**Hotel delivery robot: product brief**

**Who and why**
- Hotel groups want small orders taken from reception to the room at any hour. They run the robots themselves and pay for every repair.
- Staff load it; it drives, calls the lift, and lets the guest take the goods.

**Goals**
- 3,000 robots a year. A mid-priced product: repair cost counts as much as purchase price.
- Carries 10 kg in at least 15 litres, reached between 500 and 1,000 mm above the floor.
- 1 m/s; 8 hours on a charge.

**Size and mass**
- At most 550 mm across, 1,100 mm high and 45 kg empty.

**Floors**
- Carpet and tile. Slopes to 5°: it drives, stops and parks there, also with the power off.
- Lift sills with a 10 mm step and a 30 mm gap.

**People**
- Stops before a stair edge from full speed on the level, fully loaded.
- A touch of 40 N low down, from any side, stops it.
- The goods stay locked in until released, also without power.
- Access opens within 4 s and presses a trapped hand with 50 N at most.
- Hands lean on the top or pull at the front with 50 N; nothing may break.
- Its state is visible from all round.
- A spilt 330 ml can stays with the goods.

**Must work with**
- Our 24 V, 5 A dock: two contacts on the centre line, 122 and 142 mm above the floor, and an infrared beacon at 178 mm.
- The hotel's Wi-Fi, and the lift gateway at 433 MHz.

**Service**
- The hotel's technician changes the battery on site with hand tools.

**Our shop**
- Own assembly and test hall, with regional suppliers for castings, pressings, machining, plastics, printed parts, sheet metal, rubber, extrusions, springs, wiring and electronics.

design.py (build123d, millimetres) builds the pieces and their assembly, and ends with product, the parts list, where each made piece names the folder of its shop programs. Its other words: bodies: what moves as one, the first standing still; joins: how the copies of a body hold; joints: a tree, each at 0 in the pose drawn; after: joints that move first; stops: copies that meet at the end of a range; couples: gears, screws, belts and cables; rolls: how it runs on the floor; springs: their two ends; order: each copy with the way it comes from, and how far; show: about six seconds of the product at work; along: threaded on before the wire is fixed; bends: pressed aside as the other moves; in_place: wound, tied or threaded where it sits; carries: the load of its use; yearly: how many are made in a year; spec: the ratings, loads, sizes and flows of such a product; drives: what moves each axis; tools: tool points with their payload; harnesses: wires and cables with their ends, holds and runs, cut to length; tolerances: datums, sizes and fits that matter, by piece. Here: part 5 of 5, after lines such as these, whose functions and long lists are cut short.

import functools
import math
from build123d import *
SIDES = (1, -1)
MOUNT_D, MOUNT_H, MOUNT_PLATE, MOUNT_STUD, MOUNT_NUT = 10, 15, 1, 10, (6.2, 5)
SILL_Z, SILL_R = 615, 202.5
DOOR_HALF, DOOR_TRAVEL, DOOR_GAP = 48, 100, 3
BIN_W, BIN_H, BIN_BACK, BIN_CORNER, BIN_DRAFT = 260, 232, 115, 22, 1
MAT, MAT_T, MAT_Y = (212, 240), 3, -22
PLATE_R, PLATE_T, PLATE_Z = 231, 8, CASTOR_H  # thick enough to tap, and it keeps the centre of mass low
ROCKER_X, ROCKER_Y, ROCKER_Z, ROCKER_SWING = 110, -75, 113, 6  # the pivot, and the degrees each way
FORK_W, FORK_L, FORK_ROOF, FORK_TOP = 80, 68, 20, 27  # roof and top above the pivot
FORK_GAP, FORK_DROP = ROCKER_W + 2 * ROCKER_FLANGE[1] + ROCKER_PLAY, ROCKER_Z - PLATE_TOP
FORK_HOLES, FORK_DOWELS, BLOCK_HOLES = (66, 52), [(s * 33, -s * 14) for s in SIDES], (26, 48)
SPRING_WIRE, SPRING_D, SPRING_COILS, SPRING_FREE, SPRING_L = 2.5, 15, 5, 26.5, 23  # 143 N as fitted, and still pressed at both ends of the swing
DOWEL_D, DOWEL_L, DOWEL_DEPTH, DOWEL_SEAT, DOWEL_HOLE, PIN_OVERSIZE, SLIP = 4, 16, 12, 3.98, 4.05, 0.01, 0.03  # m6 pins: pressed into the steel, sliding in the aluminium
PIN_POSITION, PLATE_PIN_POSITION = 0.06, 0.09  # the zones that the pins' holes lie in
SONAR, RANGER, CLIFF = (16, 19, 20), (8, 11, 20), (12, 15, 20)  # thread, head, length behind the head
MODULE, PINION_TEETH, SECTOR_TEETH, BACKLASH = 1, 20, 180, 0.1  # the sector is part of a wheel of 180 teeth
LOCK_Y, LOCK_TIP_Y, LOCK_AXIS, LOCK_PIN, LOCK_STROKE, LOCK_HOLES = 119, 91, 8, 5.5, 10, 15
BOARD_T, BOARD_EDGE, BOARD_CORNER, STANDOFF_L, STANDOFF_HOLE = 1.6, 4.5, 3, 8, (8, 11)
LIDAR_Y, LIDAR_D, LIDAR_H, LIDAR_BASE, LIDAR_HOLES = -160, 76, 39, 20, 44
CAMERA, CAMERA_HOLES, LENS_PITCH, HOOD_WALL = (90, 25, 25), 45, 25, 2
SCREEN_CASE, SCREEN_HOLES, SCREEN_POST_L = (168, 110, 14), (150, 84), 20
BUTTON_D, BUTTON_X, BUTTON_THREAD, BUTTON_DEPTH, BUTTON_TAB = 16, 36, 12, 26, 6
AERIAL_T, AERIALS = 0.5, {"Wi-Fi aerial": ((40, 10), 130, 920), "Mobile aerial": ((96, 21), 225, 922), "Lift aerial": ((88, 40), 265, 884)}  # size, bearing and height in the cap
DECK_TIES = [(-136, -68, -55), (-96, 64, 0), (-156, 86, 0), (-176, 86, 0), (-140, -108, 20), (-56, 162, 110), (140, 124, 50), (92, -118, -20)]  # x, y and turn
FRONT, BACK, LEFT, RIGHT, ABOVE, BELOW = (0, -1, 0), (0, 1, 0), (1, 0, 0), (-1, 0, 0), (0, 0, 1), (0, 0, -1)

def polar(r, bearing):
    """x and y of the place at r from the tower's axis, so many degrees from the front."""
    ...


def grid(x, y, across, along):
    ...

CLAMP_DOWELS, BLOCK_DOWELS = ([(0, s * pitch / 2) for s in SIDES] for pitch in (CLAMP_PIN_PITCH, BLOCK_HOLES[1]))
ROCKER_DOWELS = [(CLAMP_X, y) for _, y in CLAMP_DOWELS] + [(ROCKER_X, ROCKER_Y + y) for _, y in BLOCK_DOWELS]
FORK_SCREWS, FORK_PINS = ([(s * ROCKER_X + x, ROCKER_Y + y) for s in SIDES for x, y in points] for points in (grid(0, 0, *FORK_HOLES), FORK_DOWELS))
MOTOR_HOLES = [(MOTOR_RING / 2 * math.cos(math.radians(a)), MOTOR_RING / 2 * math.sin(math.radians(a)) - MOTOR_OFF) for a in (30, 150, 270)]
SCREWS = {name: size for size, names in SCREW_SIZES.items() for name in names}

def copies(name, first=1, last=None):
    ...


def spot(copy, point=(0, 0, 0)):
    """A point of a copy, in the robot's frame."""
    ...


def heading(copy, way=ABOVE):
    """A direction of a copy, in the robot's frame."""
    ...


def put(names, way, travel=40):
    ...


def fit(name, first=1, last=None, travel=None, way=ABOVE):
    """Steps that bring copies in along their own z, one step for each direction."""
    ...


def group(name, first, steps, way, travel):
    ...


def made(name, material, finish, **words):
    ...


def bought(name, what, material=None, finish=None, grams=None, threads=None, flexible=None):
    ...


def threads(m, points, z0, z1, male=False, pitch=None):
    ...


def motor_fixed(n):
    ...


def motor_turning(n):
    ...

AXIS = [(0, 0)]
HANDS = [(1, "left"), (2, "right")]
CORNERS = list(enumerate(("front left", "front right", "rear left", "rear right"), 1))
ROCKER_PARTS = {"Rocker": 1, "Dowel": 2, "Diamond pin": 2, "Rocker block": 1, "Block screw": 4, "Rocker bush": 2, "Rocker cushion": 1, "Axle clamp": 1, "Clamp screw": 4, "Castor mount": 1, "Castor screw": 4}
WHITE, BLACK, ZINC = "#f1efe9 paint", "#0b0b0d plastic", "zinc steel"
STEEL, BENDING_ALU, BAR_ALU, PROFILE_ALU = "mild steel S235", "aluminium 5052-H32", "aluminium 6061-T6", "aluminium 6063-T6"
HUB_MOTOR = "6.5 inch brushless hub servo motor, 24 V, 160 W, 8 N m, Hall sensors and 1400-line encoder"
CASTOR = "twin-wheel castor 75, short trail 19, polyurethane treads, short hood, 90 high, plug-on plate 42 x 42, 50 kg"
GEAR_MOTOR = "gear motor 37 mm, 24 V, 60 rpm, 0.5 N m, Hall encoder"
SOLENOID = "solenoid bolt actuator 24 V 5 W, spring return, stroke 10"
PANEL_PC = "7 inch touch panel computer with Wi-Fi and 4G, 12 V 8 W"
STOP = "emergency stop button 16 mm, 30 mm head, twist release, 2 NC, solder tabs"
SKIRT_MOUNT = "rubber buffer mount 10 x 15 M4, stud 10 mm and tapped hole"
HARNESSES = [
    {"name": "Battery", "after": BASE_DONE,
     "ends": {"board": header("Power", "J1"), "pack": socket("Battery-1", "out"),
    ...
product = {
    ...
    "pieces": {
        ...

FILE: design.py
        **made("Side strip", "ABS", BLACK),
        **made("Light diffuser", "acrylic", "#22f0b4 plastic"),
        **made("Light recess", "acrylic", "#22f0b4 plastic"),
        **made("Light carrier", "ABS", "white plastic"),
        **made("Bottom rim", "rubber EPDM", "black rubber"),
        **made("Bin", "ABS", "dark grey plastic"),
        **made("Bin frame", "ABS", "dark grey plastic"),
        **made("Bin baffle", "ABS", "dark grey plastic"),
        **made("Bin mat", "rubber EPDM", "black rubber"),
        **made("Camera hood", "rubber EPDM", "black rubber"),
        **made("Screen gasket", "foam", "black foam"),
        **made("Battery pad", "foam", "black foam"),
        **made("Base plate", STEEL, ZINC),
        **made("Rocker", "structural steel S355", ZINC),
        **made("Driver bracket", "galvanised steel DX51D", ZINC),
        **made("Battery tray", "galvanised steel DX51D", ZINC),
        **made("Battery strap", "galvanised steel DX51D", ZINC),
        **made("Base deck", BENDING_ALU, "aluminium"),
        **made("Hatch cover", BENDING_ALU, "aluminium"),
        **made("Lidar plate", BENDING_ALU, "aluminium"),
        **made("Bin deck", BENDING_ALU, "aluminium"),
        **made("Bin shelf", BENDING_ALU, "aluminium"),
        **made("Lower rail", BENDING_ALU, "aluminium"),
        **made("Upper rail", BENDING_ALU, "aluminium"),
        **made("Sonar bracket", BENDING_ALU, "aluminium"),
        **made("Charge bracket", BENDING_ALU, "aluminium"),
        **made("Front bracket", BENDING_ALU, "aluminium"),
        **made("Edge bracket", BENDING_ALU, "aluminium"),
        **made("Head plate", BENDING_ALU, "aluminium"),
        **made("Button plate", BENDING_ALU, "aluminium"),
        **made("Door carrier", STEEL, ZINC),
        **made("Door stay", BENDING_ALU, "aluminium"),
        **made("Post", PROFILE_ALU, "aluminium"),
        **made("Axle clamp", BAR_ALU, "aluminium"),
        **made("Rocker block", BAR_ALU, "aluminium"),
        **made("Rocker fork", BAR_ALU, "aluminium"),
        **made("Deck pillar", BAR_ALU, "aluminium"),
        **made("Tilt foot", BAR_ALU, "aluminium"),
        **made("Bin leg", BAR_ALU, "aluminium"),
        **made("Stop pin", BAR_ALU, "aluminium"),
        **made("Door hub", BAR_ALU, "aluminium"),
        **made("Bearing spacer", BAR_ALU, "aluminium"),
        **made("Door spindle", "stainless steel 303", "stainless steel"),
        **made("Rocker cushion", "rubber NR", "black rubber"),
        **made("Levelling ring", "rubber NR", "black rubber"),
        **made("Door stop", "rubber NR", "black rubber"),
        **made("Door pinion", "brass C360", "brass"),
        **made("Door sector", "acetal (POM)", "white plastic"),
        **made("Pad insulator", "PC-ABS V0", "black plastic"),
        **made("Charging pad", "copper", "nickel"),
        **made("Rocker spring", "spring steel", ZINC),
        **made("Power board", "FR4", "green plastic"),
        **made("Brake board", "FR4", "green plastic"),
        **made("Motion board", "FR4", "green plastic"),
        **made("Door board", "FR4", "green plastic"),
        **made("Head board", "FR4", "green plastic"),
        **bought("Hub motor stator", HUB_MOTOR, "steel", "steel", 1150),
        **bought("Hub motor winding", HUB_MOTOR, "copper", "copper", 330),
        **bought("Hub motor encoder", HUB_MOTOR, "FR4", "green plastic", 10),
        **bought("Hub motor rotor", HUB_MOTOR, "aluminium", "dark grey paint", 880),
        **bought("Hub motor cover", HUB_MOTOR, "aluminium", "aluminium", 120),
        **bought("Hub motor bearing", HUB_MOTOR, "steel", "steel", 20),
        **bought("Tyre", HUB_MOTOR, "polyurethane", "black rubber", 440),
        **bought("Castor mount", CASTOR, ZINC, ZINC, 85),
        **bought("Castor hood", CASTOR, "pa6", "black plastic", 62),
        **bought("Castor wheels", CASTOR, "polyurethane", "grey plastic", 140),
        **bought("Battery", "lithium battery pack 24 V 30 Ah, 42 cells 21700 of 5 Ah, with protection board (BMS), thermistor and CAN port", "pvc", "#2456a8 plastic", 3800),
        **bought("Servo driver", "dual hub servo driver 24 V, 2 x 15 A, CAN, quick-stop input", "aluminium", "black paint", 400),
        **bought("Computer", "fanless navigation computer 12 V 20 W", "aluminium", "dark grey paint", 950),
        **bought("Lidar", "planar time-of-flight lidar 5 V 2 W", "PC", "black plastic", 190, threads(3, grid(0, 0, LIDAR_HOLES, LIDAR_HOLES), 0, 6)),
        **bought("Depth camera", "infrared stereo depth camera, USB, 5 V 2 W", "aluminium", "aluminium", 75, threads(3, [(s * CAMERA_HOLES / 2, 0) for s in SIDES], 0, 4.5)),
        **bought("Sonar", "ultrasonic range sensor M16, 5 V, 3.3 V output", "PBT", "#55565a plastic", 18, threads(SONAR[0], AXIS, 0, -SONAR[2], True, 1)),
        **bought("Infrared sensor", "infrared range and beacon sensor M8, 5 V, 3.3 V output", "PBT", "#3a3a3e plastic", 8, threads(RANGER[0], AXIS, 0, -RANGER[2], True, 1)),
        **bought("Cliff sensor", "infrared range sensor M12, 20 to 300 mm, 5 V, 3.3 V output", "PBT", "#3a3a3e plastic", 10, threads(CLIFF[0], AXIS, 0, -CLIFF[2], True, 1)),

        **bought("Edge sensor", "infrared laser range sensor M12, time of flight, 50 to 2000 mm, 2 degree beam, 100 Hz, 5 V, 3.3 V output", "PBT", "#3a3a3e plastic", 10,
                 threads(CLIFF[0], AXIS, 0, -CLIFF[2], True, 1)),
        **bought("Bump switch", "self-adhesive ribbon switch 7 x 2.5, 1.46 m, 5 N, normally open, with end resistor", "pvc", "grey plastic", 30, flexible=True),
        **bought("Skirt mount stud", SKIRT_MOUNT, ZINC, ZINC, 1.5, threads(4, AXIS, 0, -MOUNT_STUD, True)),
        **bought("Skirt mount rubber", SKIRT_MOUNT, "rubber, 55 shore a", "black rubber", 1, flexible=True),
        **bought("Skirt mount nut", SKIRT_MOUNT, ZINC, ZINC, 1.1, threads(4, AXIS, MOUNT_H, MOUNT_H - MOUNT_NUT[1])),
        **bought("Main switch", "round rocker switch, hole 20, on-off, 20 A 30 V DC, tabs 6.3", "pa6", "black plastic", 8),
        **bought("Fan", "axial fan 60 x 60 x 15, 12 V 1.6 W, with leads", "PBT", "black plastic", 41),
        **bought("LED strip", "addressable RGB LED strip 12 V 6 W, 1.4 m, self-adhesive", "polyimide", "white plastic", 30, flexible=True),
        **bought("Door motor", GEAR_MOTOR, "steel", ZINC, 180, threads(3, MOTOR_HOLES, 0, -4)),
        **bought("Door motor shaft", GEAR_MOTOR, "steel", "steel", 7),
        **bought("End switch", "slotted optical switch 5 V, slot 6", "PC", "black plastic", 2),
        **bought("Lock solenoid", SOLENOID, ZINC, ZINC, 26, threads(3, [(0, s * LOCK_HOLES / 2) for s in SIDES], 0, 4)),
        **bought("Lock pin", SOLENOID, "steel", "steel", 8),
        **bought("Touchscreen", PANEL_PC, "glass", "#39494f plastic", 110),
        **bought("Screen computer", PANEL_PC, ZINC, ZINC, 380, threads(3, grid(0, 0, *SCREEN_HOLES), -SCREEN_CASE[2], 7 - SCREEN_CASE[2])),
        **bought("Speaker", "loudspeaker 40 mm, 4 ohm, 3 W, with leads", "steel", "black paint", 44),
        **bought("Wi-Fi aerial", "self-adhesive flexible aerial 40 x 10, 2.4 and 5 GHz, with U.FL lead", "polyimide", "black plastic", 0.4, flexible=True),
        **bought("Mobile aerial", "self-adhesive flexible aerial 96 x 21, 698 to 2690 MHz, with U.FL lead", "polyimide", "black plastic", 1.6, flexible=True),
        **bought("Lift aerial", "self-adhesive flexible aerial 88 x 40, matched to 433 MHz, with U.FL lead", "polyimide", "black plastic", 2.6, flexible=True),
        **bought("Power button", "panel push button 16 mm, latching, 5 A", "stainless steel 304", "stainless steel", 16, threads(BUTTON_D, AXIS, 0, -BUTTON_THREAD, True, 1)),
        **bought("Release button", "panel push button 16 mm, momentary, 2 NC, 5 A", "stainless steel 304", "stainless steel", 16, threads(BUTTON_D, AXIS, 0, -BUTTON_THREAD, True, 1)),
        **bought("Stop button", STOP, "pa6", "yellow plastic", 10, threads(BUTTON_D, AXIS, 0, -BUTTON_THREAD, True, 1)),
        **bought("Stop button head", STOP, "pa6", "red plastic", 6),
        **bought("Button nut", "panel nut M16 x 1", "brass", "nickel", 2.4, threads(BUTTON_D, AXIS, 0, 3, pitch=1)),
        **bought("Sonar nut", "panel nut M16 x 1", "brass", "nickel", 2.4, threads(SONAR[0], AXIS, 0, 3, pitch=1)),
        **bought("Cliff sensor nut", "panel nut M12 x 1", "brass", "nickel", 1.6, threads(CLIFF[0], AXIS, 0, 3, pitch=1)),
        **bought("Edge sensor nut", "panel nut M12 x 1", "brass", "nickel", 1.6, threads(CLIFF[0], AXIS, 0, 3, pitch=1)),
        **bought("Brush strip", "self-adhesive brush strip 6 x 8.5", "felt", "black felt", 2),
        **bought("Inner sill brush", "self-adhesive pile seal 5 x 4, 300 long", "felt", "black felt", 2),
        **bought("Outer sill brush", "self-adhesive pile seal 5 x 4.75, 315 long", "felt", "black felt", 2),
        **bought("Hole plug", "hole plug 10 mm, flat head 13, panel 0.8 to 3.2", "pa66", "black plastic", 0.5),
        **bought("Grommet", "push-in rubber grommet, hole 30, bore 24, panel 3", "rubber", "black rubber", 4.5, flexible=True),
        **bought("Small grommet", "push-in rubber grommet, hole 12, bore 8, panel 3", "rubber", "black rubber", 1, flexible=True),
        **bought("Tie mount", "self-adhesive cable tie mount 16 x 16", "pa6", "white plastic", 0.6),
        **bought("Pivot bush", "flanged plain bush 6 x 8 x 4, flange 12, plastic", "pa6", "grey plastic", 0.2),
        **bought("Pivot screw", "shoulder screw 6 x 10, M5, ISO 7379, 12.9", "steel", "blackened steel", 6, threads(5, AXIS, 0, -9.5, True)),
        **bought("Rocker bush", "flanged plain bush 10 x 12 x 15, flange 18, plastic", "filled pa6 with solid lubricant", "dark grey plastic", 0.96),
        **bought("Rocker pin", "dowel pin 10 m6 x 80, hardened, both ends chamfered, ISO 8734", "hardened steel, 60 HRC", "ground steel", 49),
        **bought("Dowel", "dowel pin 4 m6 x 16, hardened, both ends chamfered, ISO 8734", "hardened steel, 60 HRC", "ground steel", 1.58),
        **bought("Diamond pin", "locating pin with diamond head 4 x 8, shank 4 m6 x 8, hardened, both ends chamfered", "hardened steel, 60 HRC", "ground steel", 1.27),
        **bought("Board standoff", "brass hexagon standoff M3 x 8, male-female", "brass", "brass", 1.8,
                 threads(3, AXIS, 0, -6, True) + threads(3, AXIS, STANDOFF_L, STANDOFF_L - 6)),
        **bought("Screen standoff", "brass hexagon standoff M3 x 20, male-female", "brass", "brass", 4.4,
                 threads(3, AXIS, 0, -6, True) + threads(3, AXIS, SCREEN_POST_L, SCREEN_POST_L - 6)),
        **bought("Post nut", "serrated flange nut M4, class 8, zinc plated", "steel", ZINC, 1.5, threads(4, AXIS, 0, 4.6)),
        **bought("Circlip", "shaft circlip DIN 471 12 x 1, groove 11.5 x 1.1", "spring steel", "blackened steel", 0.5),
        **bought("Spindle washer", "large or penny washer ISO7093 M6, 18 x 1.6, zinc steel", "steel", ZINC, 2.8),
        **bought("Sealing washer", "sealing washer M4, 9 x 0.8, polyamide", "pa6", "black plastic", 0.04),
        **bought("Bearing inner ring", "BEARING 6001"),
        **bought("Bearing outer ring", "BEARING 6001"),
        **bought("Pivot insert", "INSERT M5x6"),
        **bought("Clinch nut", "CLINCH M4"),
        **bought("Pad nut", "ISO4032 M3"),
        **bought("Pad stud", "STUD M3x12"),
        **bought("Infrared sensor nut", "ISO4035 M8x1"),
        **bought("Set screw", "ISO4026 M3x5"),
        **bought("Pin screw", "ISO4026 M4x8"),
        **{name: {"bought": f"{kind} {'' if kind == 'TAPPING' else 'M'}{d}x{length}"} for name, (kind, d, length) in SCREWS.items()},
    },
    "bodies": {
        "frame": ["Base plate-1"],
        **{f"{hand} rocker": [copy for name, count in ROCKER_PARTS.items() for copy in copies(name, count * (n - 1) + 1, count * n)] + motor_fixed(n) for n, hand in HANDS},
        **{f"{hand} wheel": motor_turning(n) for n, hand in HANDS},
        **{f"{corner} castor": [f"Castor hood-{n}"] for n, corner in CORNERS},
        **{f"{corner} castor wheel": [f"Castor wheels-{n}"] for n, corner in CORNERS},
        "door": [copy for name in ("Door", "Door screw", "Door carrier", "Door hub", "Hub screw", "Bearing outer ring", "Door sector", "Sector screw", "Door stay", "Stay screw", "Pivot bush")
                 for copy in copies(name)],
        "door pinion": ["Door pinion-1", "Door motor shaft-1", "Set screw-1"],
        "lock": ["Lock pin-1"],
    },
    "joints": [
        *[{"name": f"{hand} suspension", "type": "hinge", "on": "frame", "moves": f"{hand} rocker", "at": spot(f"Rocker block-{n}"), "axis": LEFT, "range": [-ROCKER_SWING, ROCKER_SWING]} for n, hand in HANDS],
        *[{"name": f"{hand} wheel", "type": "hinge", "on": f"{hand} rocker", "moves": f"{hand} wheel", "at": spot(f"Tyre-{n}"), "axis": LEFT} for n, hand in HANDS],
        *[{"name": f"{corner} swivel", "type": "hinge", "on": body, "moves": f"{corner} castor", "at": spot(f"Castor hood-{n}"), "axis": ABOVE}
          for (n, corner), body in zip(CORNERS, ("left rocker", "right rocker", "frame", "frame"))],
        *[{"name": f"{corner} castor wheel", "type": "hinge", "on": f"{corner} castor", "moves": f"{corner} castor wheel", "at": spot(f"Castor wheels-{n}"), "axis": LEFT} for n, corner in CORNERS],
        {"name": "lock", "type": "slide", "on": "frame", "moves": "lock", "at": spot("Lock pin-1", (0, 0, LOCK_AXIS)), "axis": BACK, "range": [0, LOCK_STROKE]},  # its spring and stops are the solenoid's own
        {"name": "door", "type": "hinge", "on": "frame", "moves": "door", "at": spot("Door carrier-1"), "axis": ABOVE, "range": [0, DOOR_TRAVEL], "after": {"lock": LOCK_STROKE}},
        {"name": "door pinion", "type": "hinge", "on": "frame", "moves": "door pinion", "at": spot("Door pinion-1"), "axis": ABOVE},
    ],
    "couples": [{"follows": "door pinion", "drive": "door", "ratio": -SECTOR_TEETH / PINION_TEETH, "between": ["Door pinion-1", "Door sector-1"]}],
    "stops": [
        *[{"joint": f"{hand} suspension", "at": s * ROCKER_SWING, "between": [f"Rocker block-{n}", f"Rocker fork-{n}"]} for n, hand in HANDS for s in SIDES],
        {"joint": "door", "at": 0, "between": ["Door carrier-1", "Door stop-1"]},
        {"joint": "door", "at": DOOR_TRAVEL, "between": ["Door carrier-1", "Door stop-2"]},
    ],
    "springs": [{"copy": spring, "from": [f"{hand} rocker", spot(spring)], "to": ["frame", spot(spring, (0, 0, SPRING_L))]} for spring, (_, hand) in zip(copies("Rocker spring"), HANDS)],
    "bends": [[brush, "Door-1"] for brush in copies("Brush strip") + ["Inner sill brush-1", "Outer sill brush-1"]] + [[f"Rocker cushion-{n}", f"Rocker fork-{n}"] for n, _ in HANDS],
    "drives": [
        *[{"joint": f"{hand} wheel", "by": [f"Hub motor stator-{n}", f"Hub motor rotor-{n}"], "rated": 8, "peak": 15, "speed": 1140} for n, hand in HANDS],  # the driver limits travel to 1 m/s
        {"joint": "door", "by": ["Door motor-1", "Door motor shaft-1"], "rated": 4, "peak": 4.5, "speed": 40},
        {"joint": "lock", "by": ["Lock solenoid-1", "Lock pin-1"], "rated": 1.5, "peak": 8, "speed": 100},
    ],
    "rolls": {"along": FRONT, "wheels": [*[[f"{hand} wheel", f"Tyre-{n}"] for n, hand in HANDS], *[[f"{corner} castor wheel", f"Castor wheels-{n}"] for n, corner in CORNERS]]},
    "tools": [{"on": "Bin-1", "at": [0, MAT_Y, SILL_Z], "payload_kg": 10}],
    "carries": [{"on": ["Bin-1"], "newtons": 100}],
    # Glue is a bead of adhesive on window, rim, cushions, bin frame and baffle, and double-sided tape on the rest.
    # Clinch nuts, studs and the insert hold by the material that flows into their grooves
    "joins": [
        *[[f"Rocker bush-{n}", f"Rocker block-{(n + 1) // 2}", "press"] for n in range(1, 5)],
        *[[pin, plate, "press"] for name in ("Dowel", "Diamond pin") for pin, plate in zip(copies(name), ["Rocker-1"] * 2 + ["Rocker-2"] * 2 + ["Base plate-1"] * 2)],
        *[[f"Rocker cushion-{n}", f"Rocker block-{n}", "glue"] for n, _ in HANDS],
        *[[stop, pin, "press"] for stop, pin in zip(copies("Door stop"), copies("Stop pin"))],
        *[[nut, sheet, "press"] for nut, sheet in zip(copies("Clinch nut"), ["Base deck-1"] * 12 + ["Lower rail-2"] * 2 + ["Upper rail-2"] * 2 + ["Head plate-1"] * 2 + ["Bin deck-1"] * 2 + ["Bin shelf-1"]
                                                      + ["Driver bracket-1"] * 4)],
        *[[f"Pad stud-{n}", f"Charging pad-{(n + 1) // 2}", "press"] for n in range(1, 5)],
        *[[ring, "Door hub-1", "press"] for ring in copies("Bearing outer ring")],
        *[[grommet, deck, "snap"] for grommet, deck in zip(copies("Grommet") + ["Small grommet-1"], ["Base deck-1"] * 4 + ["Bin deck-1"] * 3)],
        *[[mount, deck, "glue"] for mount, deck in zip(copies("Tie mount"), ["Battery tray-1"] * 6 + ["Base deck-1"] * len(DECK_TIES) + ["Bin deck-1"] * 2 + ["Sonar bracket-1"])],
        *[[ring, carrier, "glue"] for ring in ("LED strip-1", "Light diffuser-1") for carrier in copies("Light carrier")],
        *[["Light recess-1", f"Light carrier-{n}", "glue"] for n in (1, 2, 4)],
        *[[copy, "Bin-1", "glue"] for copy in ("Bin baffle-1", "Bin frame-1", "Bin mat-1")],
        *[[brush, "Bin frame-1", "glue"] for brush in copies("Brush strip") + ["Inner sill brush-1"]],
        *[[plug, "Bin-1", "snap"] for plug in copies("Hole plug")],
        *[[f"{aerial}-1", "Top cap-1", "glue"] for aerial in AERIALS],
        *[[strip, "Rear shell-1", "glue"] for strip in copies("Side strip")],  # the front half only covers the seam, so the shells still part
        ["Circlip-1", "Door spindle-1", "snap"],
        ["Main switch-1", "Charge bracket-1", "snap"],
        ["Pivot bush-1", "Door stay-1", "press"],
        ["Pivot insert-1", "Bin baffle-1", "press"],
        ["Outer sill brush-1", "Front panel-1", "glue"],
        ["Camera hood-1", "Depth camera-1", "glue"],
        ["Bump switch-1", "Base plate-1", "glue"],
        ["Battery pad-1", "Battery strap-1", "glue"],
        ["Sensor window-1", "Front panel-1", "glue"],
        ["Screen gasket-1", "Touchscreen-1", "glue"],
        ["Touchscreen-1", "Screen computer-1", "glue"],
        ["Bottom rim-1", "Skirt-1", "glue"],
    ],
    # A toggle clamp holds each fork down on its spring while the pin goes in. The main switch stays off until the robot is closed.
    "order": [
        {"put": ["Base plate-1"]},
        *fit("Dowel", 5), *fit("Diamond pin", 5), *fit("Deck pillar"), *fit("Pillar screw"), *fit("Tilt foot"), *fit("Tilt foot screw"), *fit("Cliff sensor", travel=30), *fit("Cliff sensor nut"), {"put": ["Bump switch-1"], "in_place": "wound"},
        *[step for n in range(1, 5) for step in put([f"Skirt mount {part}-{n}" for part in ("stud", "rubber", "nut")], BELOW, 20)],
        *[step for n, hand in HANDS for step in group(f"{hand} drive", f"Rocker-{n}", [
            *fit("Dowel", 2 * n - 1, 2 * n), *fit("Diamond pin", 2 * n - 1, 2 * n),
            *fit("Rocker block", n, n), *fit("Block screw", 4 * n - 3, 4 * n), *fit("Rocker bush", 2 * n - 1, 2 * n), *fit("Rocker cushion", n, n), *fit("Rocker spring", n, n, SPRING_L + 5),
            *fit("Rocker fork", n, n, 45), *fit("Rocker pin", n, n, FORK_W + 5), *fit("Pin screw", n, n), *put(motor_fixed(n) + motor_turning(n), heading(f"Tyre-{n}"), 60),
            *put(f"Axle clamp-{n}", BELOW), *fit("Clamp screw", 4 * n - 3, 4 * n)], ABOVE, 210)],
        *fit("Fork screw"), *fit("Castor mount", way=BELOW), *fit("Castor screw"), *[step for n, _ in CORNERS for step in put([f"Castor hood-{n}", f"Castor wheels-{n}"], BELOW)],
        *fit("Battery tray"), *fit("Tie mount", 1, 6), *fit("Battery", travel=130), *group("padded strap", "Battery strap-1", fit("Battery pad", way=BELOW, travel=120), ABOVE, 130), *fit("Strap screw"),
        *group("driver bracket", "Driver bracket-1", fit("Clinch nut", 22), ABOVE, 40), *fit("Driver bracket screw"),
        *fit("Servo driver"), *fit("Driver screw"), *fit("Board standoff", 1, 14), *fit("Power board"), *fit("Brake board"), *fit("Board screw", 1, 14),
        *fit("Sonar bracket"), *fit("Charge bracket"), *fit("Port bracket screw"),
        *fit("Sonar", travel=30), *fit("Sonar nut"), *fit("Infrared sensor", travel=30), *fit("Infrared sensor nut"), *fit("Main switch", travel=35), *fit("Tie mount", 17),
        *group("charging block", "Pad insulator-1", [*fit("Charging pad"), *fit("Pad stud", way=BELOW), *fit("Pad nut", 1, 4)], BACK, 30), *fit("Insulator screw"), *fit("Pad nut", 5),
        *group("base deck", "Base deck-1", [
            *fit("Clinch nut", 1, 12), *fit("Grommet", 1, 4), *fit("Tie mount", 7, 14),
            *group("lidar", "Lidar plate-1", [*fit("Lidar"), *fit("Lidar screw"), *fit("Levelling ring")], BELOW, 50), *fit("Levelling screw"),
            *group("front ladder", "Lower rail-1", [*put(copies("Post", 1, 2), BACK), *fit("Upper rail", 1, 1), *fit("Rail screw", 1, 4), *fit("Post nut", 1, 4)], ABOVE, 40),
            *group("rear ladder", "Lower rail-2", [
                *fit("Clinch nut", 13, 14), *put(copies("Post", 3, 4), FRONT), *group("upper rear rail", "Upper rail-2", fit("Clinch nut", 15, 16), BACK, 20),
                *fit("Rail screw", 5, 8), *fit("Post nut", 5, 8)], ABOVE, 40),
            *fit("Post screw", 1, 4)], ABOVE, 40),
        *fit("Deck screw"), *fit("Hatch cover"), *fit("Hatch screw"), *fit("Computer"), *fit("Computer screw"), *fit("Fan"), *fit("Fan screw"),
        *fit("Board standoff", 15, 18), *fit("Motion board"), *fit("Board screw", 15, 18), *fit("Light carrier"), *fit("Light carrier screw"),
        {"put": ["LED strip-1"], "in_place": "wound"},
        *group("bin deck", "Bin deck-1", [
            *fit("Clinch nut", 19, 20), *fit("Grommet", 5), *fit("Small grommet"), *fit("Door spindle"), *fit("Spindle washer"), *fit("Spindle screw"),
            *put(["Door motor-1", "Door motor shaft-1"], BELOW), *fit("Door motor screw"), *fit("Door pinion"), *fit("Set screw", travel=8), *fit("End switch"), *fit("End switch screw"),
            *fit("Stop pin"), *fit("Stop pin screw"), *fit("Door stop"), *fit("Bin leg"), *fit("Bin screw", 1, 3),
            *fit("Board standoff", 19, 22), *fit("Door board"), *fit("Board screw", 19, 22), *fit("Tie mount", 15, 16)], ABOVE, 90),
        *fit("Post screw", 5, 8),
        *group("door", "Door hub-1", [
            *put(["Bearing inner ring-1", "Bearing outer ring-1"], BELOW), *fit("Bearing spacer", travel=30), *put(["Bearing inner ring-2", "Bearing outer ring-2"], ABOVE),
            *fit("Door carrier"), *fit("Hub screw"), *fit("Door sector", way=BELOW), *fit("Sector screw"), *put("Door-1", FRONT, 100), *fit("Door screw")], ABOVE, 70),
        *fit("Circlip", travel=25), *put(["Lock solenoid-1", "Lock pin-1"], BACK, 20), *fit("Lock screw"),
        {"group": "shelf", "steps": [{"put": ["Bin shelf-1"]}, *fit("Clinch nut", 21, 21)]}, {"put": ["@shelf"], "path": [[0, 0, 10], [0, 360, 0]]}, *fit("Shelf screw"),
        {"group": "bin", "steps": [
            {"put": ["Bin-1"]}, {"put": ["Bin mat-1"], "path": [[0, 0, 20], [0, -320, 0]]}, *put("Bin frame-1", FRONT, 100), *fit("Brush strip"), *put("Inner sill brush-1", FRONT, 70),
            *fit("Bin baffle"), *fit("Pivot insert")]}, {"put": ["@bin"], "path": [[0, 15, 0], [0, 0, 4.5], [0, 385, 0]]},
        {"put": copies("Sealing washer"), "path": [[0, 0, BIN_H + 20], [0, 220, 0]]},
        {"put": copies("Bin screw", 4), "path": [[0, 0, BIN_H + 20], [0, 220, 0]]}, *fit("Hole plug", travel=12),
        *group("door stay", "Door stay-1", fit("Pivot bush"), BACK, 240), *fit("Pivot screw", travel=25), *fit("Stay screw"),
        *group("head", "Head plate-1", [
            *fit("Clinch nut", 17, 18), *fit("Speaker", travel=30), *fit("Speaker screw"), *fit("Board standoff", 23), *fit("Head board"), *fit("Board screw", 23),
            {"group": "screen", "steps": [{"put": ["Touchscreen-1", "Screen computer-1"]}, *fit("Screen standoff"), *fit("Screen gasket")]}, *put("@screen", heading("Touchscreen-1")),
            *fit("Screen screw"), *put(copies("Post", 5), BELOW, 130), *fit("Head plate screw"), *fit("Post nut", 9, 12),
            *group("buttons", "Button plate-1", [
                *fit("Power button", travel=40), *fit("Release button", travel=40), *put(["Stop button-1", "Stop button head-1"], BACK), *fit("Button nut", travel=35)], BACK, 40),
            *fit("Button plate screw"),
            *group("cap", "Top cap-1", [step for name, (_, bearing, _) in AERIALS.items() for step in put(f"{name}-1", (*polar(-1, bearing), 0), 20)], ABOVE, 200), *fit("Cap screw")], ABOVE, 350),
        *fit("Post screw", 9),
        *group("front panel", "Front bracket-1", [
            *fit("Depth camera"), *fit("Camera screw"), *fit("Camera hood"),
            *group("edge sensors", "Edge bracket-1", [*fit("Edge sensor", travel=30), *fit("Edge sensor nut")], BACK, 60), *fit("Edge bracket screw"),
            *group("glazed panel", "Front panel-1", [*put("Sensor window-1", BACK), *put("Outer sill brush-1", BACK, 80)], FRONT, 40), *fit("Panel screw")], FRONT, 100),
        *fit("Front bracket screw"), *fit("Bracket foot screw"), *fit("Post nut", 13),
        *group("skirt", "Skirt-1", put("Bottom rim-1", BELOW), BELOW, 230), *fit("Skirt screw", travel=50), *fit("Light recess", travel=30), *fit("Light diffuser", travel=780),
        *put("Front shell-1", FRONT, 260), *fit("Front shell screw", travel=340), *put("Rear shell-1", BACK, 260), *fit("Rear shell screw", travel=50),
        *fit("Side strip", way=LEFT),
    ],
    "harnesses": HARNESSES,
    # The pins' holes are reamed through the jigs' bushes, and gauged for position.
    "tolerances": {name: {"features": [{"at": [x, y, z], "position": zone} for x, y in points]} for name, points, z, zone in (
        ("Base plate", FORK_PINS, PLATE_T / 2, PLATE_PIN_POSITION),
        ("Rocker", ROCKER_DOWELS, PLATE_T / 2, PIN_POSITION),
        ("Rocker fork", FORK_DOWELS, DOWEL_DEPTH / 2 - FORK_DROP, PIN_POSITION),
        ("Rocker block", BLOCK_DOWELS, DOWEL_DEPTH / 2 - FORK_DROP, PIN_POSITION),
        ("Axle clamp", CLAMP_DOWELS, 0, PIN_POSITION))},
    "show": [
        {"light": True, "seconds": 0.3},
        {"move": {"roll": 600}, "seconds": 1.5},
        {"move": {"lock": LOCK_STROKE}, "seconds": 0.2},
        {"move": {"door": DOOR_TRAVEL}, "seconds": 2.5},
        {"move": {"door": 0}, "seconds": 2.5},
        {"move": {"lock": 0}, "seconds": 0.2},
        {"move": {"roll": 0}, "seconds": 1.5},
    ],
    "spec": {"size": [482, 482, 980], "grams": 40000, "volts": 24, "watts": 60, "run_hours": 8},
}
